**Kick-off memo: wheeled pet camera with treat dispenser**

Our customer is a consumer brand whose buyers leave a cat or dog alone all day. They want to find the pet from a phone, see and talk to it, play with it and give it a treat. We will build a small indoor robot, driven over Wi-Fi, at 50,000 a year.

**Use**
- Live picture ahead and behind, sound both ways, light for dark rooms, and a laser dot on the floor, class 1 to IEC 60825-1.
- Carries 25 g of 8 mm dry kibble, given in at least ten separate portions. Pieces up to 12 mm must pass. Nothing may run out during filling.
- The owner fills it without tools, and can lift out the part that portions the food for washing. Surfaces that touch food must be food-safe.

**Size and driving**
- Fits a 200 mm circle, 140 mm high when closed; 900 g at most.
- Turns on the spot within a 230 mm circle.
- 0.25 m/s on hard floor and short carpet; crosses 5 mm rug edges. Expect pet hair.

**Rough handling**
- A dog's paw puts 180 N on one wheel, or on the edge of the food store.
- In a fall, the battery pushes on whatever holds it with 200 N.

**Power and interfaces**
- At least three hours of driving with live picture per charge, on an average budget of 4 W.
- Charges by USB-C from the buyer's 5 V, 2 A adapter.
- Takes a microSD card, 15 x 11 x 1 mm.

**Maker**
The contract maker is a plastics moulder with an electronics assembly line. Its moulds may have two slides at most. Final assembly is by hand, with leads plugged in one at a time.

**Design reasoning**

**What paws, kibble and rugs demand**

1. **Load cases.** The paw sizes the structure: 180 N is over twenty times the robot's own weight of 7.8 N (0.8 kg). The 12 mm kibble sizes the food path. The 5 mm rug edge sizes the wheels.

2. **Two large driven wheels and a caster.** Driving the wheels against each other turns the robot on the spot. The wheels are 90 mm across. At a 5 mm edge such a wheel needs a grip of tan(acos(40/45)) = 0.52; a 40 mm wheel would need 0.88, too much to count on from a dusty tyre. Four driven wheels would scrub in every turn and need two more drives. The body is 173 mm round and its centre lies 13.5 mm behind the axle, so a turn sweeps 2 x (86.5 + 13.5) = 200 mm.

**Stacking a feeder over a drive**

3. **The food wheel lies flat under the lid.** From the floor up: belly at 11 mm, battery bay to 33, motion board at 39, feeder motor from 43.5 to 62.5, bowl floor at 70, lid crown at 122. The alternative is the same 82 mm food wheel on edge. Only the pockets at its top would then face the lid, so the owner could not fill all of them at once.

4. **A saddle-shaped seam.** The shells meet at 22 mm height at the nose, 104 over the wheels and 49 at the tail. Each wheel well therefore belongs wholly to the bottom shell and opens downward, so only the axle holes need slides. A level seam at axle height would split both wells and leave a joint facing the tyres.

**Portions that neither spill nor wedge**

5. **Twelve pockets, one roofed.** A hopper over a single outlet would let kibble arch, so each portion gets its own pocket. Twelve pockets leave 12.9 mm clear at the mouth; thirteen would leave 11.9 mm and stop a 12 mm piece. The roofed pocket stands over the drop hole during filling. The other eleven hold 6.9 ml each, or 6.6 in the two beside it, about 25 g of 8 mm kibble. Pocket walls fall away by 3° downward, so a piece gets looser as it drops. A drop hole wider than a pocket would leave slits of about 1 mm beside the roofed one, which pass crumbs. So the hole's sides lie 1.7 mm inside the middle of that pocket's walls, whose outer faces lean by only 0.75° and stand 1.4 mm outside it at the foot. Of these 3.1 mm, the wheel's play on its shaft, 2.9° either way, takes 2.0 at the rim. The controller must therefore stop the shaft in line with the hole, not the wheel that trails it: with all the play on one side it would take 4.0. The hole is 13.5 mm clear, still wider than a pocket's mouth.

6. **The lid completes the feeder.** Its liner forms a level roof 2 mm above the vanes and 0.8 mm above the hub, which keeps portions apart and the wheel on its shaft. With the lid open, the wheel lifts straight out. Two magnet pairs, 1.2 mm apart, hold the lid shut without a latch, and it opens to a stop at 105°.

7. **Feeder torque.** Kibble dragging on the floor takes 0.25 N x 0.5 x 30 mm = 4 N mm; the geared stepper gives 34. The rest is for jams, though at the rim it is only 34/41 = 0.8 N, so the controller rocks the wheel to free a piece.

8. **A 46.5° chute** joins the drop hole to an outlet under the nose. The outlet's lip is part of the bottom shell, 10 mm above the floor, and takes the knock if the robot pitches forward.

**Wheels that can be stepped on**

9. **A stub axle in two bearings.** With the wheel straight on a 3 mm gearbox shaft, 180 N at 9.5 mm gives 1,710 N mm / 2.65 mm³ = 645 MPa: the shaft bends. So a zinc axle runs in two 688 bearings, 9 mm apart, and the motor shaft only turns it. The outer bearing carries 180 x 23/9 = 460 N, against a static rating near 600 N. The axle's weakest section, where the flats begin, sees 1,710/33.4 = 51 MPa, or 180 x 17.9/33.4 = 96 MPa with the load at the tread's outer edge. Even doubled for the sharp corner there, that stays below the 220 MPa or so at which cast zinc yields.

10. **One clamp shape, four times.** Two like ABS halves hold each motor and its bearings. Their outer screws each take 180 x 43.5/22/2 = 178 N, or 212 N if the load sits at the tread's outer edge.

11. **Drive torque.** Carpet drag (0.8 N) and a 1.5 m/s² start (1.2 N) need 2.0 x 0.045/2 = 0.045 N m per wheel; the gearmotor is rated at 0.06. A 5 mm edge needs at most 7.8 N x 20.6 mm/2 = 0.08 N m, against a peak of 0.17. At 60 rpm the speed is 0.28 m/s.

12. **The lid's edge.** The bowl carries it on four ears, each between two webs. A paw at the side puts about 100 N on each near ear: 100 x 7/39 mm³ = 18 MPa in ABS, counting the webs alone, or 32 MPa if one ear took it all; ABS yields near 40.

**Eyes, dot and power**

13. **Cameras on screwed carriers**, one at each end, looking 15° up toward the pet. The laser sits 72 mm high and dips 4°, so the dot lands 1 m ahead.

14. **Two 18650 cells in parallel**, 3.7 V and 4.8 Ah: 17.8 Wh/4 W = 4.4 h. The pack lies behind the axle, to load the caster. The wheel motors run straight from the cells, so a held wheel does not pull down the cameras' 5 V supply.

15. **No lead crosses a moving joint.** Nine leads from the top shell are long enough to plug in while it is held 110 mm up. Two fences keep their loops off the seam.

**Making it**

- Shells, lid, liner, hinge bracket, bowl, battery cover, wheels, caps, clamps and carriers: moulded ABS. Shell walls are 2 mm with about 1° of draft; no mould needs more than two slides, though the top shell's has still to be agreed.
- Pocket wheel and chute: moulded PP. All food parts are ordered in food-contact grades.
- Face, lamp lenses, laser window and button: moulded PC, which can be glossy or pass light.
- Tyres: TPE moulded onto the wheels. Caster fork and roller: moulded acetal.
- Axles: die-cast zinc, with journal and shoulder turned for the bearings.
- Caster post: cold-headed steel. Battery pad: die-cut foam. Motion, port, face and button boards: FR4, from the electronics line.
- Bought: motors, bearings, cameras, camera board, laser, speaker, battery, magnets, pins and 53 screws.

**Putting it together**

1. Fit the greased caster, speaker, both drives, motion board, camera board and antenna to the bottom shell.
2. Build the face, front camera, laser and button board on the front carrier; fit button and carrier to the top shell.
3. Build magnets, index switch, stepper and chute onto the bowl; screw it under the lid opening.
4. Add pocket wheel, lid with its hinge, rear camera and port board.
5. Hold the top shell up, plug in, lay the loops, lower it and drive six screws from below.
6. Fit the battery and its cover, then wheels and hub caps.

For service, the battery unplugs in its own bay behind four screws. A wheel comes off by its cap and one screw.

**Check against the brief**

- Size: met, within a 189 mm circle, wheels included, and 122 mm high. Turning circle: met, 200 mm.
- Mass: 800 g estimated; to be weighed.
- Speed: met by calculation on hard floor, 0.28 m/s; on carpet to be tested.
- Rug edge: to be tested. The belly clears it at 10 mm and the caster's fork, at 5.5 mm, only just. The tyres need a grip of 0.52, and the 18 mm caster roller needs a push of twice its load. The caster's share of the weight has to be worked out, to see whether the tyres can push that hard; if not, the roller must grow.
- Paw: axle and bowl ears meet it by calculation. So does the outer bearing: a load at the tread's outer edge puts 180 x 31.4/9 = 628 N on it, just past its static rating, but 600/628 = 0.96, and handbooks ask only 0.5 of a slow ball bearing that may run a little rough. How it turns after such a load, the wheel, the shells and the hold of clamp and bowl screws in ABS are to be tested.
- Battery in a fall: a 3 mm cover on four screws, about 70 N on each of the nearer two; to be drop-tested.
- Food: eleven portions, met. 12 mm pieces fit, with 0.9 mm to spare at the pocket's mouth; how they run is to be tested, and 25 g to be weighed. With the roofed pocket turned back over the hole, its walls cover the hole's edge all round, at either end of the wheel's play on its shaft, and no kibble runs out during filling. "Nothing" is still missed by dust fine enough to creep under the walls: the gap there is 0.3 mm, or 0.7 where food on the far side tips the wheel. The buyer must be asked whether dust counts; if it does, the roofed pocket needs a seal against the floor. How much passes, and whether slack in the stepper's gears stays within the 1.1 mm of cover that is left, has to be tested. Crumbs in the gap round the wheel stay on the bowl's floor until it is cleaned; whether they brake the wheel, and whether 12 mm pieces drop freely, has to be tested.
- Filling and washing without tools: met. Bowl and chute are cleaned in place.
- Food-safe surfaces: by choice of grade, to be certified.
- Picture, sound and light: provided; to be tested.
- Laser: rated 0.2 mW, about half the class 1 limit of 0.39 mW; a module rated at the limit would have no reserve. It is ordered to stay below the limit with all tolerances and a fault in its driver; to be measured, with the fault too. The dot is dimmer for it; how well it shows on the floor is to be tested.
- Running time: 4.4 h at 4 W; the draw is to be tested.
- USB-C and microSD: both fit. The robot may draw 1.9 A of the adapter's 2 A; to be measured. The charger chip may reach about 105 °C, an estimate to be tested.
- Hair: only a lip on the wheel hub and the bearing shields keep it out; to be tested.
- Two slides per mould: met but for the top shell, where it stays open. Cavity and core would have to shut off its rear camera window between them, to be agreed with the toolmaker; if they can't, the window must be reshaped. Hand assembly is possible, but 53 screws make it slow.
- Accepted: no wheel encoders. The owner steers by the picture.
- Stairs: no sensors, so the robot can drive off a step and fall on a child or pet. Floor sensors round the whole body must stop the wheels in time, as a wheel can reach a slanting edge before nose or tail does; where they look has to be worked out.

To the buyer: the floor sensors are not in the model that follows. For safety, it can't be released without them.

design.py (build123d, millimetres) builds the pieces and their assembly, and ends with product, the parts list, where each made piece names the folder of its shop programs. Its other words: bodies: what moves as one, the first standing still; joins: how the copies of a body hold; joints: a tree, each at 0 in the pose drawn; holds_by: the pair that keeps a setting, or hand, or load; stops: copies that meet at the end of a range; rolls: how it runs on the floor; cables: drawn only; order: each copy with the way it comes from, and how far; show: about six seconds of the product at work; along: threaded on before the wire is fixed; yearly: how many are made in a year; spec: the ratings, loads, sizes and flows of such a product; drives: what moves each axis; tools: tool points with their payload. Part 1 of 3:

FILE: design.py
"""Wheeled pet camera with treat dispenser. The nose points to -y, the axle lies along x."""

import math

from build123d import *


# Mouldings
WALL = 2.0
DRAFT = 1.0
RIB_DRAFT = 0.75
RIB = 1.2
GAP = 0.3
GLUE = 0.1
PLAY = 0.2  # of a slip fit: twice what a moulding strays
BOSS_D, PILOT_D, CLEAR_D = 5.4, 2.1, 2.9  # for 2.6 mm thread-forming screws
SMALL_BOSS_D, SMALL_PILOT_D, SMALL_CLEAR_D = 4.4, 1.6, 2.2  # for 2 mm thread-forming screws
LEAD_IN = 0.45  # chamfer of a lip or peg

# Body: round in plan, with a seam that is low at nose and tail and high over the wheels
BODY_Y, BODY_R = 13.5, 86.5
BELLY_Z = 11
FLOOR_Z = BELLY_Z + WALL
ROW_STEP = 12
# One row every 12 degrees from the nose: four guide points (radius, height) from the lid outward, the fender's crease (radius, height), the seam's height
TOP_ROWS = [
    (52.5, 92, 64, 75.5, 81, 54.5, 85, 34, 86, 22, 19.5),
    (51.5, 93, 63, 78.5, 78, 60.5, 83, 42.5, 86, 32, 27),
    (50, 95.5, 60, 83.5, 71, 70, 78, 57, 85.5, 51.5, 44),
    (48.5, 96.5, 55.5, 88.5, 64.5, 79.5, 76.5, 73.5, 85, 70, 63.5),
    (48.5, 98, 53.5, 89.5, 61, 86, 75, 88, 84, 88, 81),
    (48, 98.5, 51.5, 92, 60, 96.5, 74, 100, 83, 101.5, 94.5),
    (48, 99.5, 51, 97.5, 59, 102.5, 73, 108, 82, 111, 103.5),
    (48.5, 102, 52, 102, 60, 106.5, 73, 112, 81.5, 114.5, 104.5),
    (49, 103.5, 53, 103.5, 60.5, 107, 73, 111.5, 81, 114, 103),
    (50, 105.5, 55.5, 103, 63.5, 104.5, 74, 107.5, 81.5, 108.5, 94),
    (52, 106, 58.5, 102, 65.5, 95.5, 74, 94.5, 82, 93.5, 80.5),
    (55, 106.5, 64, 101, 72, 90, 77, 80, 83, 76, 66.5),
    (59, 107, 69, 99, 77.5, 85, 81, 72, 84, 65, 57.5),
    (61, 107.5, 72, 97, 80, 81, 82.5, 66.5, 85, 58.5, 52),
    (62.5, 107.5, 73, 96, 81, 78.5, 83.5, 63.5, 85.5, 55, 49.5),
    (63, 107.5, 73.5, 95.5, 81.5, 78, 84, 62.5, 85.5, 54, 49),
]
# The same rows for the bottom shell: height of the chamfer's crease, how far the side wall tucks in to it, radius of the flat belly
BOTTOM_ROWS = [(18.5, 0, 61), (21.5, 1.5, 62), (25.5, 6, 60), (29, 8, 55), (29.5, 7.5, 53), (30.5, 6, 53), (34, 3, 54), (38, 1, 56),
               (40.5, 0, 58), (43, 0, 61), (45, 0, 64), (45.5, 0, 65), (45, 0, 65), (44, 0, 64), (43, 0, 63), (43, 0, 63)]
CREASE_BLEND = 2.2
CHAMFER_BULGE = 0.1
SIDE_DRAFT, SIDE_KNEE = 1.1, 0.35
LIP_H, LIP_IN_R, LIP_OUT_R, REBATE_R = 2.0, 84.4, 85.35, 85.5
# The lip's height, row by row: lower at the nose, where the chamfer runs close under the rebate
LIP_ROWS = [(0.8,), (1.2,), *[(LIP_H,)] * (len(TOP_ROWS) - 2)]
# Shell screws: x, y, height of the joint
SHELL_SCREWS = [(47, 68, 68), (23, -33, 73), (73, BODY_Y, 100.5)]
TOWER_BORE, TOWER_WALL = 5.8, 1.5
SPRUE_Y, SPRUE_D = 12.5, 4.3  # under the belly, on a low cone that is cut level with the skid
TAIL_GATE_W, TAIL_GATE_H = 7, 1.3  # upright flat at the tail, where the top shell's gate is cut
FENCE_Y, FENCE_Z = -40, 38  # where the ribs that keep the leads' loops off the seam meet the wheel wells

# Wheels
WHEEL_R = 45
AXLE_Z = WHEEL_R
WHEEL_X, WHEEL_W = 61, 19
RIM_R, FLANGE_W, OUTER_FLANGE_R, INNER_FLANGE_R = 42.6, 1.1, 43.9, 43.4
DISH_R, DISH_EDGE_Z, DISH_HUB_Z = 39.6, 15.4, 11
NECK_R = RIM_R + 0.7  # the tyre's seat rises to it, so that the outer flange stands on a full wall
TYRE_SEAT = [(RIM_R, FLANGE_W), (RIM_R, DISH_EDGE_Z - 0.5), (NECK_R, DISH_EDGE_Z + 1), (NECK_R, WHEEL_W - FLANGE_W)]
TREAD_RIBS, TREAD_DEPTH = 180, 0.65
CAP_R, CAP_TOP_Z, CAP_SKIRT_Z, CAP_WALL = 15.55, 17.7, 9.5, 1.5
HUB_BORE_R, HOOK_W, HOOK_TURN, BARB = 15.75, 6, 45, 0.6
BARB_SLOPE, HOOK_TIP_Z = 60, -1.1  # the barb's back is a steep ramp: a firm pull takes the cap off, a knock does not
BARB_Z = WALL - PLAY / 2 - BARB / math.tan(math.radians(BARB_SLOPE))
WHEEL_RIBS, HUB_RIBS, HUB_RIB_Z = 8, 4, 9
WELL_X, WELL_BLEND = 58.5, 3
ARCH_Y, ARCH_Z, ARCH_R, ARCH_FLARE = 1, 46, 49.5, 20

# Wheel drives, all distances from the robot's middle plane
MOTOR_X = 38
MOTOR_W, MOTOR_H, MOTOR_L, GEARBOX_L, MOTOR_TABS = 12, 10, 24, 9, 7  # N20
MOTOR_SHAFT_D, MOTOR_SHAFT_FLAT, MOTOR_SHAFT_L = 3, 2.5, 10
BEARING_BORE, BEARING_D, BEARING_W = 8, 16, 5  # 688
SPACER_D, SPACER_L = 10, 4
BEARING_XS = (45, 45 + BEARING_W + SPACER_L)
AXLE_HEAD_X, AXLE_HEAD_D = 39, 10.4
AXLE_END_X, AXLE_END_D, AXLE_FLATS = 72, 7.4, 5.6
AXLE_THREAD, AXLE_PITCH, AXLE_THREAD_L, AXLE_DRILLED = 3, 0.5, 8.5, 11.5
JOURNAL_D, AXLE_FILLET, AXLE_LEAD = BEARING_BORE + 0.006, 0.2, 0.4  # k5
CLAMP_X0, CLAMP_X1, CLAMP_R, CLAMP_FLANGE = 20, 60, 10, 2.4
CLAMP_SCREW_XS, CLAMP_SCREW_Y, CLAMP_PILOT_Z = (27, 49), 13.2, 34
GRIP_X, GRIP_Z, GRIP_SLIT = 24, 8.6, 1.5
DOWEL_D, DOWEL_PRESS, CRUSH_Y, CRUSH = 2.2, 0.06, 4.4, 0.04
SHAFT_PLAY = 0.06  # filled with retaining compound

# Caster
CASTER_Y, CASTER_WELL_R, CASTER_ROOF_Z, CASTER_BOSS_Z = 83, 17, 26, 37
ROLLER_D, ROLLER_W, TRAIL, ROLLER_PIN_D = 18, 9, 6, 3
FORK_Z, FORK_TOP_Z, FORK_W = 20, 25, 16
POST_D, POST_HEAD_D, POST_HEAD_H, POST_END_Z = 5, 8, 1.5, 39.7
CLIP_Z, CLIP_D, CLIP_T, CLIP_PLAY = CASTER_BOSS_Z + 2 * PLAY, 4, 0.7, 0.05  # DIN 6799

# Battery bay and speaker
BAY_Y, BAY_L, BAY_W, BAY_ROOF_Z, BAY_LEDGE = 39.2, 84, 38, 33.2, 2
BAY_RIB_L, BAY_RIB_Z, COVER_RIB_Y, COVER_RIB_H, COVER_RIB_T = 4.5, 19, 17.8, 4, 1.7
PACK_L, PACK_W, PACK_H = 68, 37.4, 18.8  # two 18650 cells side by side
PACK_X = 7  # off the middle, so that two fingers get at the plug
COVER_T, COVER_TAB_W, COVER_SCREW_X, COVER_SCREW_Y, COVER_SINK = 3, 11, 18, 25.5, 1.25
COVER_Z = BELLY_Z + COVER_T
PAD_L, PAD_W, PAD_R, PAD_T = 28, 30, 3, 2  # soft foam, squeezed by 30%
SPEAKER_Y, SPEAKER_D, SPEAKER_RIM_H, SPEAKER_SCREW_X = -9, 28, 3.5, 19.5

# Lid
LID_Y, LID_Z, LID_RAKE = 18.5, 106, 7
OPENING_A, OPENING_B, COLLAR_H, COLLAR_T = 45, 50, 5.5, 1.5
LID_A, LID_B, LID_RISE, LID_SKIRT = OPENING_A - GAP, OPENING_B - GAP, 15.2, 0.8
LINER_T = 1.6
SEAT_W = -LID_SKIRT - LINER_T
LID_OPEN, LID_SWING = 22, 105
NAIL_W, NAIL_H = 16, 0.8
LINER_RIBS, LINER_RIB_PITCH, LINER_RIB_H = 5, 3.5, 4
ROOF_Z, ROOF_R, ROOF_V, ROOF_DRAFT = 99, 40.1, -0.7, 3  # the liner's level roof over the pockets
PIP_D, PIP_H, PIP_X, PIP_V = 3.2, 0.5, 15.5, 42.9
GATE_W = 8  # flat for the gate under the lid's rear edge
HINGE_V, HINGE_W, HINGE_PIN_D, HINGE_L, KNUCKLE_R, KNUCKLE_L = 52.1, -6.4, 2.5, 22, 3, 15.5  # sunk flush with the shell
HINGE_BORE, HINGE_SEAT = HINGE_PIN_D + PLAY, HINGE_PIN_D - 0.03
STOP_AHEAD, STOP_TOP, STOP_FOOT, STOP_T = 4.6, 4.2, 5.8, 4.3  # the stop's face, ahead of the pin and below it
TAB_T, TAB_SLOT_U, BRACKET_SCREW_X, EDGE_RELIEF = 5.6, 2.8, 4.5, 0.8
MAGNET_D, MAGNET_X, MAGNET_V, MAGNET_DOT_D = 4, 13, -43.3, 3
MAGNET_H, RIM_MAGNET_H, MAGNET_W, RIM_MAGNET_SUNK = 2, 5, SEAT_W + 0.5, 0.7

# Feeder
POCKETS, POCKET_R, POCKET_HUB_R, POCKET_H, CROWN_H = 12, 39.6, 20, 27, 1.2
POCKET_DRAFT, POCKET_EDGE, POCKET_RIDGE = 3, 0.85, 1.2  # every wall falls away toward the exit, where it is thinnest
BOWL_R, BOWL_WALL, BOWL_FLOOR_Z, BOWL_FOOT_Z = 41.2, 1.8, 70, 62
WHEEL_GAPS = (0.75, 0.5)  # round the pocket wheel, at its foot and at its shoulder, so that a crumb that enters drops to the floor and does not wedge
DROP_INSET = 1.8  # each side of the drop hole lies so far inside the middle of the roofed pocket's wall, measured across
DECK_R, DECK_Z = 17, 82  # the dry tower under the wheel's hub
SPINDLE_R, SPINDLE_COLLAR_Z = 4.5, 91.2
BOWL_EARS = [(42, 81), (134, 93)]  # angle from the nose, height of the ear's top
EAR_REACH, EAR_W, EAR_SLOT, EAR_WEB_H, EAR_RAKE = 7, 9.6, 6.4, 11, 30
BACKSTOP_T, BACKSTOP_LAP = 1, 3  # the bowl's rib behind the button, and how far it reaches below the end of the button's arm
STEPPER_Z, STEPPER_D, STEPPER_H, STEPPER_OFFSET, STEPPER_HOLES = 62.5, 28, 19, 8, 35  # 28BYJ-48
STEPPER_SHAFT_D, STEPPER_FLATS, STEPPER_SHAFT_L = 5, 3, 10
INDEX_R, INDEX_W, INDEX_EAR, INDEX_TAB_Z = 11.2, 4.8, (-2.2, 6), DECK_Z + 4.6
INDEX_BOOT_L, INDEX_BOOT_W, INDEX_BOOT_R = 5.8, 3.4, 0.8  # its slot passes the lead's JST SH plug, 5 x 2.8
INDEX_TAB_W, HOME_TAB_W = 2.4, 4.4
OUTLET_Y, OUTLET_Z, OUTLET_W, OUTLET_H, OUTLET_R = -56, 15, 32, 18, 7.5
HOOD_Y, HOOD_Z = -67.4, 17.5  # the outlet's front edge, where the chute's roof ends
SKID_Z, SKID_Y, SKID_RAKE = 10, -52, 36
CHUTE_SLOPE, CHUTE_WALL = 46.5, 1.2
CHUTE_SCREW_X, CHUTE_SCREW_Y, CHUTE_PEG_Y = 21.5, -3, -13

# Face: u across, v up and w forward from the front of the lens, which looks 15 degrees up
LENS_Y, LENS_Z, LENS_RISE = -65.7, 61.4, 15
FACE_Y, FACE_Z, FACE_RISE, FACE_R = -57.4, 62, 30, 25
DOME_R, DOME_H, FACE_WALL, FACE_SKIRT = 36.2, 7.6, 1.8, 3
LENS_D, GLASS_D = 13, 9
LASER_V, LASER_WINDOW_D, LASER_D, BEAM_D = 12.7, 9.2, 6, 3
LASER_L, LASER_BACK, LASER_DIP, BEAM_W = 10.5, 8.2, 4, -4.5  # the beam dips to the floor, 1 m ahead
KEY_W, KEY_OUT = 1.2, 0.9
LAMP_U, LAMP_V, LAMP_D = 9.5, 12.4, 6.8
DOT_U, DOT_V, SENSOR_D, MIC_HOLE_D = 10.5, 5.8, 3, 1.2
BUTTON_V, BUTTON_W, BUTTON_D, BUTTON_TILT, BUTTON_PROUD, BUTTON_TRAVEL = 35.2, -17.9, 9.4, 24, 0.9, 0.25
BUTTON_PLAY = 0.4  # behind the shell, so that it never holds its switch down
FACE_BOARD_W, FACE_SCREW_U, FACE_SCREW_V, WINDOW_H = -11, 16, -4.7, 12
PLATE_W, PLATE_T, LASER_SEAT_W = -15.5, 1.8, -20.5
CAMERA_BOARD_W, CAMERA_SCREWS, HOLDER_D = -19, 20, 14  # M12 lens holder
SHELF_W, BUTTON_SCREW_U, BUTTON_WIRES_U = -26.5, 9, -15
CARRIER_EAR_U, CARRIER_EAR_BACK = 27.5, 23.5
REAR_LENS_Y, REAR_LENS_Z, REAR_BEZEL_D = 92.6, 82, 17

# Boards
BOARD_T, THIN_BOARD_T = 1.6, 1.0
MOTION_Y, MOTION_Z, MOTION_L, MOTION_W = 36, 39, 92, 34
MOTION_HOLES = [(x, y) for x in (-22, 22) for y in (-13.5, 13.5)]
MOTION_PEGS = [(-2.5, 13.5), (14, -13.5)]
VIDEO_Y, VIDEO_Z, VIDEO_SIZE, VIDEO_HOLES = 74, 43, 38, 34
PORT_Y, PORT_Z, PORT_SCREW_X, PORT_EDGE_R = 84, 59, 30, 81
PORT_KEY_X, PORT_KEY_Y, PORT_KEY_T = 25.6, 4.6, 1  # two ribs of the shell enter notches in the board's edge
# Each window at the tail: x, width, height, middle above the board
PORTS = {"USB": (0, 13, 7, 1.6), "switch": (-14.5, 7.5, 3.6, 2.6), "card": (16, 15, 5, 1.2), "charge lights": (-22, 3.6, 2, 0.8)}
USB_Y, SWITCH_Y, CARD_Y, SWITCH_TRAVEL = 7.4, 5.6, 2.7, 2  # from the port board's screws
# Plugs on each board: JST series, ways, x, y
MOTION_PLUGS = {"J2": ("PH", 5, -11, 13), "J3": ("PH", 2, -40.5, -13), "J4": ("PH", 2, 40.5, -13),
                "J5": ("XH", 5, 36, 12.5), "J6": ("SH", 4, 40.5, 1), "J7": ("PH", 6, 7, 13), "J8": ("SH", 6, 30.5, -13),
                "J9": ("SH", 4, -30.5, -13), "J10": ("SH", 2, 41, -5.5)}
BATTERY_PLUG, BATTERY_PLUG_X, BATTERY_PLUG_Y = ("VH", 3), -35, BAY_Y - MOTION_Y  # under the motion board, reached from the battery's bay
PORT_PLUGS = {"J3": ("PH side", 5, -19.5, -3.5), "J4": ("SH side", 8, 0, -4)}
FACE_PLUGS = {"J1": ("SH side", 6, 0, -12)}
# Each series: pitch, length beyond the end pins, depth, height
JST = {"SH": (1, 3, 2.9, 4.3), "PH": (2, 3.9, 4.5, 6), "XH": (2.5, 4.9, 5.8, 7), "VH": (3.96, 3.9, 8.5, 14.5),
       "SH side": (1, 3, 4.3, 2.9), "PH side": (2, 3.9, 7.6, 4.8)}
PLUG_OUT = 2

SIDES = (-1, 1)


def sin(degrees):
    return math.sin(math.radians(degrees))


def cos(degrees):
    return math.cos(math.radians(degrees))


def tan(degrees):
    return math.tan(math.radians(degrees))


LID_SHUT = Location((0, LID_Y, LID_Z), (LID_RAKE, 0, 0))
HINGE = (LID_SHUT * Pos(0, HINGE_V, HINGE_W)).position
FEEDER = Pos(0, LID_Y, 0)
FRONT = Location((0, LENS_Y, LENS_Z), (90 - LENS_RISE, 0, 0))
REAR = Pos(0, REAR_LENS_Y, REAR_LENS_Z) * Rot(0, 0, 180) * Rot(90 - LENS_RISE, 0, 0)
FACE_RIM = FRONT.inverse() * Location((0, FACE_Y, FACE_Z), (90 - FACE_RISE, 0, 0))
DOME_CENTRE = (FACE_RIM * Pos(0, 0, DOME_H - DOME_R)).position
BUTTON_SEAT = Location((0, BUTTON_V, BUTTON_W), (-BUTTON_TILT, 0, 0))
BEAM = Location((0, LASER_V, BEAM_W), (LENS_RISE + LASER_DIP, 0, 0))
CHUTE = Location((0, OUTLET_Y, OUTLET_Z), (CHUTE_SLOPE - 90, 0, 0))
LEVEL = Rot(LENS_RISE - 90, 0, 0)  # the floor's directions, as a camera carrier sees them


# ---------------------------------------------------------------- features

def post(x, y, foot, tip, d, draft=RIB_DRAFT, mode=Mode.ADD):
    """A boss, or the hole that a core pin leaves: d across at its tip, wider toward its foot."""
    radii = (d / 2 + abs(tip - foot) * tan(draft), d / 2)[::1 if tip > foot else -1]
    with Locations((x, y, (foot + tip) / 2)):
        Cone(*radii, abs(tip - foot), mode=mode) if draft else Cylinder(d / 2, abs(tip - foot), mode=mode)


def pad(x, y, foot, tip, length, width, r=0.0, draft=RIB_DRAFT, turn=0.0, mode=Mode.ADD):
    """A rib, block or pocket: length by width at its tip, wider toward its foot."""
    ends = []
    for z, more in ((foot, abs(tip - foot) * tan(draft)), (tip, 0)):
        with BuildSketch(Plane(Location((x, y, z), (0, 0, turn)))) as end:
            RectangleRounded(length + 2 * more, width + 2 * more, r + more) if r else Rectangle(length + 2 * more, width + 2 * more)
        ends.append(end.sketch)
    loft(ends, ruled=True, mode=mode) if draft else extrude(ends[0], tip - foot, mode=mode)


def outline(plane, points):
    """A closed sketch; a point with a third number is rounded to that radius."""
    with BuildSketch(plane) as sketch:
        Polygon(*(p[:2] for p in points), align=None)
        for x, y, r in (p for p in points if len(p) > 2):
            fillet(sketch.vertices().sort_by_distance((x, y))[0], r)
    return sketch.sketch


def turned(points, mode=Mode.ADD):
    """A profile of (radius, z), revolved about z."""
    revolve(outline(Plane.XZ, points), Axis.Z, mode=mode)


def oval(plane, a, b):
    with BuildSketch(plane) as sketch:
        Circle(a) if a == b else Ellipse(a, b)
    return sketch.sketch


def slab(plane, points, thickness, mode=Mode.ADD):
    """An outline, extruded along its plane's normal."""
    extrude(outline(plane, points), thickness, dir=plane.z_dir, mode=mode)


def pilot(x, y, mouth, floor, d=PILOT_D, mode=Mode.SUBTRACT):
    """The cored hole of a thread-forming screw, d across in the middle of its grip, with its lead-in."""
    way = 1 if floor > mouth else -1
    post(x, y, mouth, floor, d - 2 * (abs(floor - mouth) - 1.5 * d) * tan(RIB_DRAFT), mode=mode)
    post(x, y, mouth, mouth + 0.3 * way, d, 45, mode)


def peg(x, y, foot, tip, d):
    """A locating pin with its lead-in."""
    neck = tip - math.copysign(LEAD_IN, tip - foot)
    post(x, y, foot, neck, d, 0)
    post(x, y, neck, tip, d - 2 * LEAD_IN * tan(35), 35)


# ---------------------------------------------------------------- skin

def row_at(rows, angle):
    """The rows, blended smoothly round the body and mirrored about its middle plane."""
    i, t = divmod(angle / ROW_STEP, 1)
    weights = ((1 - t) ** 3, 3 * t ** 3 - 6 * t * t + 4, -3 * t ** 3 + 3 * t * t + 3 * t + 1, t ** 3)
    last = len(rows) - 1
    near = [rows[last - abs((int(i) + k) % (2 * last) - last)] for k in (-1, 0, 1, 2)]
    return [sum(w * v for w, v in zip(weights, column)) / 6 for column in zip(*near)]


def along(guides, t):
    """The point at t (0 to 1) of the cubic spline that six guide points steer."""
    knots, span = (0, 0, 0, 0, 1 / 3, 2 / 3, 1, 1, 1, 1), min(int(3 * t), 2)
    points = list(guides[span:span + 4])
    for depth in (1, 2, 3):
        for j in range(3, depth - 1, -1):
            share = (t - knots[span + j]) / (knots[span + j + 4 - depth] - knots[span + j])
            points[j] = points[j - 1] * (1 - share) + points[j] * share
    return points[3]


def reach(guides, passed):
    """Where along the spline a condition begins to hold."""
    low, high = 0.0, 1.0
    for _ in range(30):
        low, high = (low, (low + high) / 2) if passed(along(guides, (low + high) / 2)) else ((low + high) / 2, high)
    return low


def opening(angle, more=0.0, w=0.0):
    """Radius and height of the lid opening's edge, widened by more and raised by w. Section points are complex: radius + height j."""
    squash, shift = ((OPENING_A + more) / (OPENING_B + more) / cos(LID_RAKE)) ** 2, BODY_Y - LID_Y
    a, b = sin(angle) ** 2 + squash * cos(angle) ** 2, squash * shift * cos(angle)
    r = (b + math.sqrt(b * b - a * (squash * shift ** 2 - (OPENING_A + more) ** 2))) / a
    return complex(r, LID_Z + (shift - r * cos(angle)) * tan(LID_RAKE) + w)


def seam_z(angle):
    return row_at(TOP_ROWS, angle)[10]


def lip_h(angle):
    return row_at(LIP_ROWS, angle)[0]


def guides(angle):
    """Guide points of the top shell's section, from the lid opening over the crease to the seam."""
    row = row_at(TOP_ROWS, angle)
    return [opening(angle), *(complex(*row[k:k + 2]) for k in range(0, 10, 2)), complex(BODY_R, row[10] + GAP / 2)]


def inner_guides(angle):
    """The same, one wall further in."""
    here, before, after = guides(angle), guides(angle - 1), guides(angle + 1)

    def inward(k, a, b):
        normal = (here[b] - here[a]) / abs(here[b] - here[a]) * -1j
        twist = ((after[k] - before[k]) * normal.conjugate()).real / (here[k].real * math.radians(2))
        return normal, WALL * math.hypot(1, twist)

    steps = [inward(k, max(k - 1, 0), min(k + 1, 5)) for k in range(6)]
    points = [p + normal * depth for p, (normal, depth) in zip(here, steps)]
    (top, top_depth), (band, band_depth) = steps[5], inward(5, 5, 6)
    corner = top * band.conjugate()
    points[5] -= top * 1j * (band_depth - top_depth * corner.real) * max(corner.imag, 0) / max(corner.imag ** 2, 0.5)
    return points


def ceiling(x, y):
    """Height of the top shell's inner face."""
    inner = inner_guides(math.degrees(math.atan2(abs(x), BODY_Y - y)))
    return along(inner, reach(inner, lambda p: p.real > math.hypot(x, y - BODY_Y))).imag


def top_outside(angle):
    """Section of the top shell's outside, patch by patch: opening, crown, blend at the crease, band."""
    *crown, seam = guides(angle)
    crease = crown[5]
    blend = min(CREASE_BLEND, 0.4 * abs(seam - crease))
    end = reach(crown, lambda p: abs(p - crease) < blend)
    a, b = along(crown, end), crease + (seam - crease) / abs(seam - crease) * blend
    return [[opening(angle, -0.06, -COLLAR_H), crown[0]], [along(crown, end * k / 14) for k in range(15)], bend(a, crease, b), [b, seam]]


def top_inside(angle):
    """Section of its inside: collar, crown, band, inner face of the lip."""
    inner, z = inner_guides(angle), seam_z(angle)
    collar = opening(angle, COLLAR_T, -COLLAR_H)
    start = reach(inner, lambda p: p.real > collar.real + 0.1)
    crown = [along(inner, start + (1 - start) * k / 14) for k in range(15)]
    root = complex(LIP_IN_R, z + GAP / 2)
    return [[collar, crown[0]], crown, [crown[-1], root], [root, complex(LIP_IN_R + 0.04, z - lip_h(angle))]]


def top_lip(angle):
    """From the seam inward: land, outer face, lead-in and end of the lip."""
    z, end = seam_z(angle), seam_z(angle) - lip_h(angle)
    return chain(complex(BODY_R, z + GAP / 2), complex(LIP_OUT_R + 0.04, z + GAP / 2), complex(LIP_OUT_R, end + 1.5 * LEAD_IN),
                 complex(LIP_OUT_R - LEAD_IN, end), complex(LIP_IN_R + 0.04, end))


def side_wall(crease, rim):
    """Upright at the rim, and curving in toward the crease."""
    return bend(crease, rim - (1 - SIDE_KNEE) * (rim - crease).imag * complex(tan(SIDE_DRAFT), 1), rim)


def bottom_outside(angle, inset=0.0):
    """Section of the bottom shell, inset from its outside: chamfer, side wall."""
    (crease_z, tuck, belly_r), top = row_at(BOTTOM_ROWS, angle), seam_z(angle) - GAP / 2
    belly, crease = complex(belly_r, BELLY_Z), complex(BODY_R - (top - crease_z) * tan(SIDE_DRAFT) - tuck, crease_z)
    outward = (crease - belly) / abs(crease - belly) * -1j
    middle = (belly + crease) / 2 + outward * CHAMFER_BULGE * (crease_z - BELLY_Z)
    if inset:
        rise = (crease - middle) / abs(crease - middle)
        belly, middle = belly + inset * (1j - 0.3), middle - outward * inset * 1.04
        crease += rise * inset * (1j + (rise.imag - 1.05) / rise.real)
    return [bend(belly, middle, crease), side_wall(crease, complex(BODY_R - 1.05 * inset, top))]


def bottom_inside(angle):
    """Section of its inside: chamfer, side wall, the rebate that takes the lip."""
    chamfer_, (crease, *_, rim) = bottom_outside(angle, WALL)
    step = complex(rim.real, rim.imag - lip_h(angle) - GAP)
    sink = max(0, crease.imag - step.imag + 0.4)
    chamfer_ = [p - 1j * sink * (k / 5) ** 2 for k, p in enumerate(chamfer_)]
    return closed([chamfer_, side_wall(chamfer_[-1], step)], complex(REBATE_R, step.imag), complex(REBATE_R + 0.04, rim.imag))


def bend(start, corner, end):
    """Points of the parabola that rounds a corner."""
    return [start * (1 - t) ** 2 + corner * 2 * t * (1 - t) + end * t * t for t in (0, 0.2, 0.4, 0.6, 0.8, 1)]


def chain(*points):
    return [list(pair) for pair in zip(points, points[1:])]


def closed(patches, *points):
    """The section, carried on through further points."""
    return patches + chain(patches[-1][-1], *points)


def lofted(section):
    """The solid whose sections round the body's axis are these; its first and last rings are flat, and capped."""
    angles = range(180, 540, 6)
    sections = [section(a) for a in angles]
    patches = [[Wire([Edge.make_spline([Vector(p.real * sin(a), BODY_Y - p.real * cos(a), p.imag) for a, p in zip(angles, points)], periodic=True,
                                       parameters=list(range(len(angles) + 1)))])
                for points in zip(*patch)] for patch in zip(*sections)]
    faces = [Face(patches[0][0]), *(face for rings in patches for face in Shell.make_loft(rings, ruled=len(rings) == 2).faces()),
             Face(patches[-1][-1])]
    return Solid(Shell(faces)).fix()


# ---------------------------------------------------------------- places that several pieces share

def both(points):
    return [(side * x, *rest) for x, *rest in points for side in SIDES]


def bowl_ear(angle):
    """Where an ear leaves the bowl's rim: origin on the rim's edge, x pointing outward."""
    facing = math.degrees(math.atan2(-cos(angle) / LID_B / cos(LID_RAKE), sin(angle) / LID_A))
    return Location((LID_A * sin(angle), -LID_B * cos(LID_RAKE) * cos(angle), 0), (0, 0, facing))


def carrier_screws(frame):
    return [tuple((frame * LEVEL * Pos(side * CARRIER_EAR_U, CARRIER_EAR_BACK, 0)).position) for side in SIDES]


BOWL_SCREWS = [tuple((FEEDER * bowl_ear(side * angle) * Pos(EAR_REACH, 0, z)).position) for angle, z in BOWL_EARS for side in SIDES]
PORT_SCREWS = both([(PORT_SCREW_X, PORT_Y, PORT_Z + BOARD_T)])
CLAMP_SCREWS = both([(x, side * CLAMP_SCREW_Y) for x in CLAMP_SCREW_XS for side in SIDES])
MOTION_SCREWS = [(x, MOTION_Y + y) for x, y in MOTION_HOLES]
VIDEO_SCREWS, VIDEO_PEGS = ([(way * side * VIDEO_HOLES / 2, VIDEO_Y + side * VIDEO_HOLES / 2) for side in SIDES] for way in SIDES)
SPEAKER_SCREWS = both([(SPEAKER_SCREW_X, SPEAKER_Y)])
COVER_SCREWS = both([(COVER_SCREW_X, BAY_Y + side * COVER_SCREW_Y) for side in SIDES])
STEPPER_SCREWS = both([(STEPPER_HOLES / 2, STEPPER_OFFSET)])
CHUTE_SCREWS, CHUTE_PEGS = both([(CHUTE_SCREW_X, CHUTE_SCREW_Y)]), both([(CHUTE_SCREW_X, CHUTE_PEG_Y)])
FACE_SCREWS = both([(FACE_SCREW_U, FACE_SCREW_V)])
CAMERA_SCREW_PLACES = both([(CAMERA_SCREWS / 2, 0)])
BUTTON_SCREWS = both([(BUTTON_SCREW_U, BUTTON_V)])
MAGNETS = both([(MAGNET_X, MAGNET_V)])
RIM_MAGNETS = [tuple((FEEDER.inverse() * LID_SHUT * Pos(u, v, SEAT_W)).position - Vector(0, 0, RIM_MAGNET_SUNK)) for u, v in MAGNETS]
PIPS = both([(PIP_X, PIP_V)])
SEAT = Plane(Location((0, 0, LID_Z + SEAT_W / cos(LID_RAKE)), (LID_RAKE, 0, 0)))
HINGE_Y, HINGE_FLOOR_Z, HINGE_BACK = HINGE.Y - LID_Y, HINGE.Z - 7.8, 7.2
BRACKET_Y, BRACKET_Z = HINGE_Y - STOP_AHEAD - STOP_T, HINGE_FLOOR_Z - WALL
BRACKET_SCREWS = both([(BRACKET_SCREW_X, BRACKET_Y + STOP_T / 2)])
SPEAKER_CLAMP_Z = FLOOR_Z + SPEAKER_RIM_H
INDEX = Pos(0, -INDEX_R, DECK_Z) * Rot(0, 0, -90)  # in the feeder, x outward
INDEX_SCREW = tuple((INDEX * Pos(*INDEX_EAR)).position)[:2]
POCKET_FOOT_Z, POCKET_TOP_Z = BOWL_FLOOR_Z + GAP, BOWL_FLOOR_Z + POCKET_H
SHOULDER_Z = POCKET_TOP_Z - POCKET_RIDGE
POCKET_LEAN = (SHOULDER_Z - POCKET_FOOT_Z) * tan(POCKET_DRAFT)


def dome_w(u, v):
    return DOME_CENTRE.Z + math.sqrt(DOME_R ** 2 - u ** 2 - (v - DOME_CENTRE.Y) ** 2)


def dome_slope(u, v):
    return math.degrees(math.asin(math.hypot(u, v - DOME_CENTRE.Y) / DOME_R))


# ---------------------------------------------------------------- shells

def top_bosses():
    """Screw bosses that hang from the top shell, cored up to its wall"""
    with BuildPart() as bosses:
        for x, y, z in both(SHELL_SCREWS) + BOWL_SCREWS + carrier_screws(FRONT) + carrier_screws(REAR):
            post(x, y, ceiling(x, y) + 12, z, BOSS_D)
            pilot(x, y, z, ceiling(x, y) - 0.3)
        for x, y, z in PORT_SCREWS:
            post(x, y, ceiling(x, y) + 12, z, SMALL_BOSS_D)
            pilot(x, y, z, z + 14, SMALL_PILOT_D)
        for x, y, z in both(SHELL_SCREWS[:1]) + PORT_SCREWS:
            angle = math.degrees(math.atan2(x, BODY_Y - y))
            pad(x + 8 * sin(angle), y - 8 * cos(angle), ceiling(x, y) + 8, max(z, seam_z(angle)) + 2, RIB, 12.6, turn=angle)
        for x, y in both([(PORT_KEY_X, PORT_Y + PORT_KEY_Y)]):
            pad(x, y + 6, ceiling(x, y) + 8, PORT_Z - 0.5, PORT_KEY_T, 12, 0.4)
    return bosses.part


def hinge_notch():
    with BuildPart() as notch:
        pad(0, HINGE.Y + HINGE_BACK + GAP - 8, HINGE.Z - 16, HINGE.Z + 8, HINGE_L + 2 * GAP, 16, 0.5)
    return notch.part


def edge_relief():
    """Shaved off the opening's rear edge, which the lid's edge swings over"""
    with BuildPart() as relief:
        slab(Plane(LID_SHUT * Plane.YZ.offset(-LID_A * 2 / 3).location),
             [(LID_B - 10, 0.1), (LID_B + 3, 0.1 - 1.4 * EDGE_RELIEF), (LID_B + 3, 3), (LID_B - 10, 3)], LID_A * 4 / 3)
    return relief.part


def window(frame, seat, r, depth):
    """An opening along a camera's axis, round on its seat."""
    with BuildPart() as opening_:
        extrude(oval(Plane(frame * Pos(0, 0, -depth) * seat), r, r), 16, dir=Plane(frame).z_dir)
    return opening_.part


def face_window():
    return window(FRONT, FACE_RIM, FACE_R + 0.15, 4.5)


def button_window():
    return window(FRONT, BUTTON_SEAT, BUTTON_D / 2 + 0.25, 3.5)


def rear_window():
    return window(REAR, Location(), REAR_BEZEL_D / 2 + 0.2, 5)


def port_windows():
    with BuildPart() as windows:
        with BuildSketch(Plane.XZ.offset(-(BODY_Y + PORT_EDGE_R - 5))):
            for x, width, height, above in PORTS.values():
                with Locations((x, PORT_Z + BOARD_T + above)):
                    RectangleRounded(width, height, height / 3)
        extrude(amount=-50)
    return windows.part


def make_top_shell():
    with BuildPart() as room:
        add(lofted(lambda a: closed(top_inside(a), complex(LIP_IN_R + 0.04, seam_z(a) - 6), complex(LIP_IN_R, -5))))
        add(top_bosses(), mode=Mode.SUBTRACT)
    with BuildPart() as shell:
        add(lofted(lambda a: chain(opening(a, -0.2, -COLLAR_H - 3), top_outside(a)[0][0])
                   + closed(top_outside(a) + top_lip(a), complex(LIP_IN_R - 2, 0))))
        pad(0, BODY_Y + BODY_R - 0.5, seam_z(180) + GAP, seam_z(180) + GAP / 2 + TAIL_GATE_H, TAIL_GATE_W, 1, draft=0)
        add(room.part, mode=Mode.SUBTRACT)
        for cut in (hinge_notch(), edge_relief(), face_window(), button_window(), rear_window(), port_windows()):
            add(cut, mode=Mode.SUBTRACT)
    return shell.part


def wheel_wells(more=0.0):
    """Both arches, open downward and flared toward the nose; more gives their inner side."""
    r, low = ARCH_R + more, BELLY_Z - 6
    front = (ARCH_Y - r * cos(ARCH_FLARE), ARCH_Z + r * sin(ARCH_FLARE))
    rear = (ARCH_Y + r * cos(2 * DRAFT), ARCH_Z + r * sin(2 * DRAFT))
    with BuildPart() as well:
        with BuildSketch(Plane.YZ.offset(WELL_X - 6)):
            with BuildLine():
                ThreePointArc(front, (ARCH_Y, ARCH_Z + r), rear)
                Polyline(rear, (rear[0] + (rear[1] - low) * tan(2 * DRAFT), low), (front[0] - (front[1] - low) * tan(ARCH_FLARE), low), front)
            make_face()
        extrude(amount=BODY_R - WELL_X + 8)
        split(bisect_by=Plane((WELL_X - more, 0, AXLE_Z), z_dir=(cos(DRAFT), 0, -sin(DRAFT))))
        fillet(well.faces().filter_by(GeomType.PLANE).sort_by(Axis.X)[0].edges().sort_by(Axis.Z)[1:], WELL_BLEND + more)
        mirror(about=Plane.YZ)
    return well.part


def bottom_fittings():
    """What stands inside the bottom shell"""
    low = BELLY_Z - 3
    with BuildPart() as fittings:
        add(wheel_wells(WALL))
        for x, y, z in both(SHELL_SCREWS):
            post(x, y, ARCH_Z + ARCH_R - 6 if abs(x) > WELL_X else low, z, TOWER_BORE + 2 * TOWER_WALL)
        for x, y in CLAMP_SCREWS:
            post(x, y, low, AXLE_Z - CLAMP_FLANGE, BOSS_D)
        for x, y in both([(CLAMP_SCREW_XS[0], side * CLAMP_SCREW_Y) for side in SIDES]):
            length = WELL_X - 1 - abs(x) - 2
            pad(x + math.copysign(2 + length / 2, x), y, low, AXLE_Z - CLAMP_R - 4, length, RIB)
        pad(0, BAY_Y, low, BAY_ROOF_Z + WALL, BAY_L + 2 * WALL, BAY_W + 2 * WALL, 3 + WALL)
        for side in SIDES:
            (x, y, _), far = SHELL_SCREWS[1], WELL_X - 1
            angle, length = math.degrees(math.atan2(FENCE_Y - y, far - x)), math.hypot(FENCE_Y - y, far - x)
            pad(side * (x + far) / 2, (y + FENCE_Y) / 2, low, FENCE_Z, length, 1, turn=side * angle)
        pad(0, BAY_Y, low, COVER_Z + WALL, BAY_L + 2 * (BAY_LEDGE + WALL), BAY_W + 2 * (BAY_LEDGE + WALL), 5 + WALL)
        for x, y in COVER_SCREWS:
            pad(x, y, low, COVER_Z + WALL, COVER_TAB_W + 2 * WALL, COVER_TAB_W + 2 * WALL, COVER_TAB_W / 2)
            post(x, y, low, FLOOR_Z + 8, BOSS_D)
        for x, y in MOTION_SCREWS:
            post(x, y, BAY_ROOF_Z, MOTION_Z, SMALL_BOSS_D)
        for x, y in MOTION_PEGS:
            post(x, MOTION_Y + y, BAY_ROOF_Z, MOTION_Z, SMALL_CLEAR_D + 1)
            peg(x, MOTION_Y + y, MOTION_Z, MOTION_Z + BOARD_T + 1, SMALL_CLEAR_D - PLAY)
        for x, y in VIDEO_SCREWS:
            post(x, y, BAY_ROOF_Z if y < VIDEO_Y else low, VIDEO_Z, SMALL_BOSS_D)
        for x, y in VIDEO_PEGS:
            post(x, y, BAY_ROOF_Z if y < VIDEO_Y else low, VIDEO_Z, SMALL_CLEAR_D + 1)
            peg(x, y, VIDEO_Z, VIDEO_Z + BOARD_T + 1, SMALL_CLEAR_D - PLAY)
        post(0, CASTER_Y, low, CASTER_ROOF_Z + WALL, 2 * (CASTER_WELL_R + WALL), DRAFT)
        post(0, CASTER_Y, CASTER_ROOF_Z, CASTER_BOSS_Z, POST_D + 2 * WALL)
        post(0, SPEAKER_Y, low, SPEAKER_CLAMP_Z - 0.5, SPEAKER_D + GAP + 2 * RIB)
        post(0, SPEAKER_Y, SPEAKER_CLAMP_Z, low, SPEAKER_D + GAP, 0, Mode.SUBTRACT)
        for x, y in SPEAKER_SCREWS:
            post(x, y, low, SPEAKER_CLAMP_Z, SMALL_BOSS_D)
    return fittings.part


def bottom_pins():
    """The holes that are cored from inside"""
    with BuildPart() as pins:
        for x, y, z in both(SHELL_SCREWS):
            post(x, y, z, z - WALL, CLEAR_D, 0)
        for x, y in CLAMP_SCREWS:
            pilot(x, y, AXLE_Z - CLAMP_FLANGE, CLAMP_PILOT_Z, mode=Mode.ADD)
        for x, y in MOTION_SCREWS:
            pilot(x, y, MOTION_Z, BAY_ROOF_Z + 0.9, SMALL_PILOT_D, Mode.ADD)
        for x, y in VIDEO_SCREWS:
            pilot(x, y, VIDEO_Z, BAY_ROOF_Z + 1.5, SMALL_PILOT_D, Mode.ADD)
        for x, y in SPEAKER_SCREWS:
            pilot(x, y, SPEAKER_CLAMP_Z, BELLY_Z + 1, SMALL_PILOT_D, Mode.ADD)
        pad(BATTERY_PLUG_X, MOTION_Y + BATTERY_PLUG_Y, BAY_ROOF_Z + WALL, BAY_ROOF_Z, 12.8, 10, 0.5)  # for the battery's socket
    return pins.part


def outlet_y(z, side=0):
    """Where the chute's axis, its floor (1) or its roof (-1) passes a height."""
    return OUTLET_Y + (z - OUTLET_Z) / tan(CHUTE_SLOPE) + side * OUTLET_H / 2 / sin(CHUTE_SLOPE)


def under_skid(lift=0.0):
    """What lies under the skid: level beneath the outlet's lip, and rising toward the nose."""
    z = SKID_Z + lift
    with BuildPart() as under:
        slab(Plane.YZ.offset(-OUTLET_W), [(0, z), (SKID_Y, z, 8), (SKID_Y - 30, z + 30 * tan(SKID_RAKE)), (SKID_Y - 30, -20), (0, -20)],
             2 * OUTLET_W)
    return under.part


def outlet_section(z, front, rear, width):
    return outline(Plane.XY.offset(z), [(-width / 2, front, OUTLET_R), (width / 2, front, OUTLET_R), (width / 2, rear, OUTLET_R + 1.5),
                                        (-width / 2, rear, OUTLET_R + 1.5)])


def skid():
    """The outlet's thin lip, part of the shell: the robot lands on it when it pitches forward."""
    rear = outlet_y(SKID_Z, 1) + 2.5
    with BuildPart() as lip:
        loft([outlet_section(SKID_Z - 0.5, HOOD_Y - 1.5, rear - 2, OUTLET_W + 3),
              outlet_section(SKID_Z + 14, HOOD_Y - 1.8, rear + 30, OUTLET_W + 7)], ruled=True)
        add(under_skid(), mode=Mode.SUBTRACT)
    return lip.part


def outlet_hole():
    """It opens inward like a funnel, which leads the chute in."""
    land, top = SKID_Z + 0.6, SKID_Z + 12
    with BuildPart() as hole:
        loft([outlet_section(SKID_Z - 1, HOOD_Y + 0.1, outlet_y(land, 1) + 0.3, OUTLET_W + 0.4),
              outlet_section(land, HOOD_Y, outlet_y(land, 1) + 0.4, OUTLET_W + 0.6),
              outlet_section(top, HOOD_Y - 0.8, outlet_y(top, 1) + 1.5, OUTLET_W + 3.6)], ruled=True)
    return hole.part


def bottom_recesses():
    """What is sunk into the bottom shell from outside."""
    low = BELLY_Z - 6
    with BuildPart() as recesses:
        add(wheel_wells())
        for x, y, z in both(SHELL_SCREWS):
            post(x, y, ARCH_Z + ARCH_R - 6 if abs(x) > WELL_X else low, z - WALL, TOWER_BORE)
        for x, y in CLAMP_SCREWS:
            post(x, y, low, CLAMP_PILOT_Z - WALL, 2.6)
        pad(0, BAY_Y, low, BAY_ROOF_Z, BAY_L, BAY_W, 3)
        for side in SIDES:
            pad(PACK_X - PACK_L / 2 - GAP - RIB / 2, BAY_Y + side * BAY_W / 2, BAY_ROOF_Z + 1, BAY_RIB_Z, RIB, 2 * BAY_RIB_L, mode=Mode.SUBTRACT)
        extrude(cover_outline(Plane.XY.offset(COVER_Z), 0.2), low - COVER_Z)
        for x, y in COVER_SCREWS:
            pilot(x, y, COVER_Z, FLOOR_Z + 6.8, mode=Mode.ADD)
        post(0, CASTER_Y, low, CASTER_ROOF_Z, 2 * CASTER_WELL_R, DRAFT)
        post(0, CASTER_Y, CASTER_ROOF_Z, CASTER_BOSS_Z, POST_D + PLAY)
        post(0, CASTER_Y, CASTER_ROOF_Z, CASTER_ROOF_Z + 0.5, POST_D + GAP, 45)
        with Locations((0, SPEAKER_Y, (low + FLOOR_Z) / 2)):
            Cylinder(1, FLOOR_Z - low)
            for r, count in ((4.5, 6), (9, 12)):
                with PolarLocations(r, count):
                    Cylinder(1, FLOOR_Z - low)
    return recesses.part


def axle_hole(side):
    with BuildPart() as hole:
        extrude(oval(Plane.YZ.offset(side * (WELL_X - WALL - 1)).shift_origin((side * (WELL_X - WALL - 1), 0, AXLE_Z)),
                     CLAMP_R + PLAY, CLAMP_R + PLAY), side * 70)
    return hole.part


def sprue_seat():
    with BuildPart() as seat:
        post(0, SPRUE_Y, BELLY_Z + 0.2, SKID_Z, SPRUE_D + 0.3, 55)
    return seat.part


def make_bottom_shell():
    top = 2 * AXLE_Z + 30
    with BuildPart() as room:
        add(lofted(lambda a: closed(bottom_inside(a), complex(REBATE_R + 0.04, seam_z(a) + 4), complex(REBATE_R, top + 5))))
        add(bottom_fittings(), mode=Mode.SUBTRACT)
        add(bottom_pins())
    with BuildPart() as shell:
        add(lofted(lambda a: closed(bottom_outside(a), complex(REBATE_R - 1, seam_z(a) - GAP / 2), complex(REBATE_R - 2, top))))
        add(skid())
        add(sprue_seat())
        add(room.part, mode=Mode.SUBTRACT)
        for cut in (bottom_recesses(), outlet_hole(), axle_hole(-1), axle_hole(1)):
            add(cut, mode=Mode.SUBTRACT)
    return shell.part


def cover_outline(plane, more=0.0):
    with BuildSketch(plane) as cover:
        with Locations((0, BAY_Y)):
            RectangleRounded(BAY_L + 2 * (BAY_LEDGE + more) - 0.4, BAY_W + 2 * (BAY_LEDGE + more) - 0.4, 4.8 + more)
            with GridLocations(2 * COVER_SCREW_X, 0, 2, 1):
                SlotCenterToCenter(2 * COVER_SCREW_Y, COVER_TAB_W + 2 * more, 90)
    return cover.sketch


def make_battery_cover():
    with BuildPart() as cover:
        extrude(cover_outline(Plane.XY.offset(BELLY_Z)), COVER_T)
        pad(0, BAY_Y, COVER_Z, FLOOR_Z, PAD_L + 0.6, PAD_W + 0.6, PAD_R, 45, mode=Mode.SUBTRACT)
        for side in SIDES:
            pad(0, BAY_Y + side * COVER_RIB_Y, COVER_Z, COVER_Z + COVER_RIB_H, BAY_L - 8, COVER_RIB_T)
        for x, y in COVER_SCREWS:
            post(x, y, BELLY_Z, COVER_Z, CLEAR_D, 0, Mode.SUBTRACT)
            post(x, y, BELLY_Z, BELLY_Z + COVER_SINK, CLEAR_D, 45, Mode.SUBTRACT)
    return cover.part


def make_battery_pad():
    with BuildPart() as foam:
        pad(0, 0, 0, PAD_T, PAD_L, PAD_W, PAD_R, 0)
    return foam.part


def make_speaker_clamp():
    with BuildPart() as clamp:
        with BuildSketch():
            Circle(SPEAKER_D / 2 + RIB)
            SlotCenterToCenter(2 * SPEAKER_SCREW_X, 6)
            Circle(SPEAKER_D / 2 - 3, mode=Mode.SUBTRACT)
            with GridLocations(2 * SPEAKER_SCREW_X, 0, 2, 1):
                Circle(SMALL_CLEAR_D / 2, mode=Mode.SUBTRACT)
        extrude(amount=WALL)
    return clamp.part


# ---------------------------------------------------------------- wheels and drives (z runs outward along the axle from the wheel's inner face)

def flatted(foot, tip, d, flats, mode=Mode.ADD):
    """A shaft end or its bore with two flats: d and flats at its tip, drafted toward its foot."""
    ends = []
    for z, more in ((foot, 2 * abs(tip - foot) * tan(0.5)), (tip, 0)):
        with BuildSketch(Plane.XY.offset(z)) as end:
            Circle((d + more) / 2)
            Rectangle(2 * d, flats + more, mode=Mode.INTERSECT)
        ends.append(end.sketch)
    loft(ends, ruled=True, mode=mode)

def make_wheel():
    seat, nose = AXLE_END_X - WHEEL_X, BEARING_XS[1] + BEARING_W + GAP - WHEEL_X
    with BuildPart() as wheel:
        turned([(INNER_FLANGE_R, 0), (INNER_FLANGE_R, FLANGE_W), *TYRE_SEAT,
                (OUTER_FLANGE_R, WHEEL_W - FLANGE_W), (OUTER_FLANGE_R, WHEEL_W, 0.6), (RIM_R - 0.4, WHEEL_W, 0.6), (RIM_R - 0.6, DISH_EDGE_Z + 1.4),
                (DISH_R + 1.2, DISH_EDGE_Z + 1.4, 0.8), (DISH_R, DISH_EDGE_Z, 0.8), (HUB_BORE_R + 0.1, DISH_HUB_Z, 0.5),
                (HUB_BORE_R, WALL), (6.1, WALL, 0.8), (5.9, seat + WALL, 0.5), (AXLE_THREAD / 2 + 0.2, seat + WALL), (AXLE_THREAD / 2 + 0.2, 0.3),
                ((BEARING_BORE + PLAY) / 2, 0.3), ((BEARING_BORE + PLAY) / 2, nose + 0.3), ((BEARING_BORE + PLAY) / 2 + 0.3, nose),
                (AXLE_HEAD_D / 2, nose), (AXLE_HEAD_D / 2 + 0.1, 0),
                (CLAMP_R + 1, 0), (CLAMP_R + 1.1, -1.2), (CLAMP_R + 2.2, -1.2), (CLAMP_R + 2.3, 0),  # lip against hair
                (HUB_BORE_R + 2.2, 0, 0.5), (HUB_BORE_R + 2.4, DISH_HUB_Z - 2.3, 0.8), (RIM_R - 2.7, DISH_EDGE_Z - 2.5, 0.8), (RIM_R - 2.4, 0, 0.4)])
        flatted(0.3, seat, AXLE_END_D + PLAY, AXLE_FLATS + PLAY, Mode.SUBTRACT)
        with BuildPart(mode=Mode.PRIVATE) as ribs:
            for k in range(WHEEL_RIBS):
                angle, middle = (k + 0.5) * 360 / WHEEL_RIBS, (HUB_BORE_R + RIM_R) / 2
                pad(middle * cos(angle), middle * sin(angle), DISH_EDGE_Z, WALL, RIM_R - HUB_BORE_R - 2.2, RIB, turn=angle)
            turned([(HUB_BORE_R, 0), (RIM_R, 0), (RIM_R, DISH_EDGE_Z - 0.6), (HUB_BORE_R, DISH_HUB_Z - 1.2)], Mode.INTERSECT)
        add(ribs.part)
        for k in range(HUB_RIBS):  # under the cap, they brace the hub against a paw's weight
            angle, middle = k * 360 / HUB_RIBS, (HUB_BORE_R + 6) / 2
            pad(middle * cos(angle), middle * sin(angle), WALL, HUB_RIB_Z, HUB_BORE_R - 5, RIB, turn=angle)
        add(hook_windows(), mode=Mode.SUBTRACT)
    return wheel.part


def hook_windows():
    with BuildPart() as windows:
        for side in SIDES:
            pad(side * (HUB_BORE_R + 0.5) * cos(HOOK_TURN), side * (HUB_BORE_R + 0.5) * sin(HOOK_TURN), -1, WALL, 5.6, HOOK_W + 1.4, 0, 0, HOOK_TURN)
    return windows.part


def make_tyre():
    pitch = 360 / TREAD_RIBS
    rib = ((0.1, WHEEL_R - TREAD_DEPTH), (0.33, WHEEL_R), (0.67, WHEEL_R), (0.9, WHEEL_R - TREAD_DEPTH))
    with BuildPart() as tyre:
        with BuildSketch(Plane.XY.offset(FLANGE_W)):
            Polygon(*((r * cos((k + share - 0.5) * pitch), r * sin((k + share - 0.5) * pitch)) for k in range(TREAD_RIBS)
                      for share, r in rib), align=None)
        extrude(amount=WHEEL_W - 2 * FLANGE_W)
        turned([(0, FLANGE_W), *TYRE_SEAT, (0, WHEEL_W - FLANGE_W)], Mode.SUBTRACT)
    return tyre.part


def cap_legs():
    """Two hooks, and two legs that stand on the floor of the wheel's hub"""
    with BuildPart() as legs:
        for turn, tip in zip(range(HOOK_TURN, 360, 90), (HOOK_TIP_Z, WALL, HOOK_TIP_Z, WALL)):
            pad(CAP_R * cos(turn), CAP_R * sin(turn), CAP_SKIRT_Z, tip, 5, HOOK_W, turn=turn)
    return legs.part


def make_hub_cap():
    inside = CAP_R - CAP_WALL
    with BuildPart() as cap:
        turned([(0, CAP_TOP_Z), (CAP_R - 0.15, CAP_TOP_Z, 1), (CAP_R, CAP_SKIRT_Z), (inside + 0.15, CAP_SKIRT_Z), (inside, CAP_TOP_Z - CAP_WALL, 0.5),
                (0, CAP_TOP_Z - CAP_WALL)])
        with BuildPart(mode=Mode.PRIVATE) as hooks:
            turned([(CAP_R, CAP_SKIRT_Z), (CAP_R + 0.1, BARB_Z + (HUB_BORE_R + BARB - CAP_R - 0.1) / tan(BARB_SLOPE)), (HUB_BORE_R + BARB, BARB_Z),
                    (HUB_BORE_R + BARB, BARB_Z - 0.3), (CAP_R, HOOK_TIP_Z), (CAP_R - 0.85, HOOK_TIP_Z), (inside + 0.15, CAP_SKIRT_Z)])
            add(cap_legs(), mode=Mode.INTERSECT)
        add(hooks.part)
    return cap.part


def make_axle(stock=0.0):
    """Stub axle along z, measured from the robot's middle plane; with stock, as cast"""
    shoulder, journal_end, r = BEARING_XS[0], WHEEL_X, JOURNAL_D / 2
    with BuildPart() as axle:
        flatted(journal_end, AXLE_END_X, AXLE_END_D, AXLE_FLATS)
        head = [(0, AXLE_HEAD_X), (AXLE_HEAD_D / 2 - 0.1, AXLE_HEAD_X, 0.4), (AXLE_HEAD_D / 2, shoulder + stock)]
        if stock:
            turned([*head, (r + stock + 0.2, shoulder + stock), (r + stock, journal_end), (0, journal_end)])
        else:
            turned([*head, (r, shoulder, AXLE_FILLET), (r, journal_end - AXLE_LEAD), (r - AXLE_LEAD / 2, journal_end), (0, journal_end)])
            post(0, 0, AXLE_END_X, AXLE_END_X - AXLE_DRILLED, AXLE_THREAD - AXLE_PITCH, 0, Mode.SUBTRACT)
            post(0, 0, AXLE_END_X, AXLE_END_X - AXLE_THREAD_L, AXLE_THREAD, 0, Mode.SUBTRACT)
        post(0, 0, AXLE_END_X, MOTOR_X + MOTOR_SHAFT_L, 1.8, 0.7, Mode.SUBTRACT)
        loft([shaft_section(AXLE_HEAD_X, SHAFT_PLAY + 0.18), shaft_section(MOTOR_X + MOTOR_SHAFT_L + 0.5, SHAFT_PLAY)], ruled=True, mode=Mode.SUBTRACT)
        post(0, 0, AXLE_HEAD_X, MOTOR_X + 2.2, MOTOR_SHAFT_D + 0.45, 15, Mode.SUBTRACT)
    return axle.part


def shaft_section(z, play=0.0):
    """The N20's shaft: 3 mm, flatted to 2.5."""
    with BuildSketch(Plane.XY.offset(z)) as section:
        Circle((MOTOR_SHAFT_D + play) / 2)
        with Locations((0, MOTOR_SHAFT_FLAT - MOTOR_SHAFT_D / 2 + play / 2 + 1)):
            Rectangle(MOTOR_SHAFT_D + 1, 2, mode=Mode.SUBTRACT)
    return section.sketch


def clamp_bore():
    """Seats of motor, axle and bearings, along x"""
    seat, shoulder = BEARING_D / 2, BEARING_D / 2 - 1
    with BuildPart() as bore:
        seats = [point for x0, x1 in ((x - PLAY / 2, x + BEARING_W + PLAY / 2) for x in BEARING_XS)
                 for point in ((x0, shoulder), (x0, seat), (x1, seat), (x1, shoulder))]
        revolve(outline(Plane.XY, [(MOTOR_X - 1, 0), (MOTOR_X - 1, 5.7), (BEARING_XS[0] - 0.5, 5.7), (BEARING_XS[0] - 0.5, shoulder), *seats,
                                   (CLAMP_X1 + 1, shoulder), (CLAMP_X1 + 1, 0)]), Axis.X)
        pad(MOTOR_X - GEARBOX_L / 2, 0, -1, (MOTOR_H + PLAY) / 2, GEARBOX_L + PLAY, MOTOR_W + PLAY)
        extrude(can_section(Plane.YZ.offset(CLAMP_X0 - 1), PLAY), MOTOR_X - GEARBOX_L - CLAMP_X0 + 1)
    return bore.part


def can_section(plane, play=0.0):
    with BuildSketch(plane) as can:
        Circle((MOTOR_W + play) / 2)
        Rectangle(MOTOR_W + 1, MOTOR_H + play, mode=Mode.INTERSECT)
    return can.sketch


def make_drive_clamp():
    """One of the two like halves round a drive, split at z = 0"""
    step, dowel_x = BEARING_XS[0] - WALL, sum(CLAMP_SCREW_XS) / 2
    with BuildPart() as clamp:
        revolve(outline(Plane.XY, [(MOTOR_X, 0), (MOTOR_X, 7.6), (step - 1, 7.6), (step + 1, CLAMP_R), (CLAMP_X1 - 0.5, CLAMP_R),
                                   (CLAMP_X1, CLAMP_R - 0.5), (CLAMP_X1, 0)]), Axis.X, 180)
        pad((CLAMP_X0 + MOTOR_X + WALL) / 2, 0, 0, MOTOR_H / 2 + 1.8, MOTOR_X + WALL - CLAMP_X0, MOTOR_W + 3.6, 1, DRAFT)
        pad(dowel_x, 0, 0, CLAMP_FLANGE, CLAMP_SCREW_XS[1] - CLAMP_SCREW_XS[0] + 7, 2 * CLAMP_SCREW_Y + 7, 3.5, 0)
        for side in SIDES:  # a slit that grips the motor's leads
            pad(GRIP_X, side * (GRIP_SLIT + RIB + 0.1) / 2, MOTOR_H / 2 + 1, GRIP_Z + 1.7, 3, RIB)
        add(clamp_bore(), mode=Mode.SUBTRACT)
        for side in SIDES:  # ribs that bite on the gearbox, drawn as they are once crushed
            pad(MOTOR_X - GEARBOX_L / 2, side * CRUSH_Y, MOTOR_H / 2 + PLAY, MOTOR_H / 2 - CRUSH, GEARBOX_L - 1, 0.8, draft=45)
        for x in CLAMP_SCREW_XS:
            for side in SIDES:
                post(x, side * CLAMP_SCREW_Y, 0, CLAMP_FLANGE, CLEAR_D, 0, Mode.SUBTRACT)
        peg(dowel_x, CLAMP_SCREW_Y, 0, -2, DOWEL_D)
        post(dowel_x, -CLAMP_SCREW_Y, 0, CLAMP_FLANGE, DOWEL_D - DOWEL_PRESS, 0, Mode.SUBTRACT)
    return clamp.part
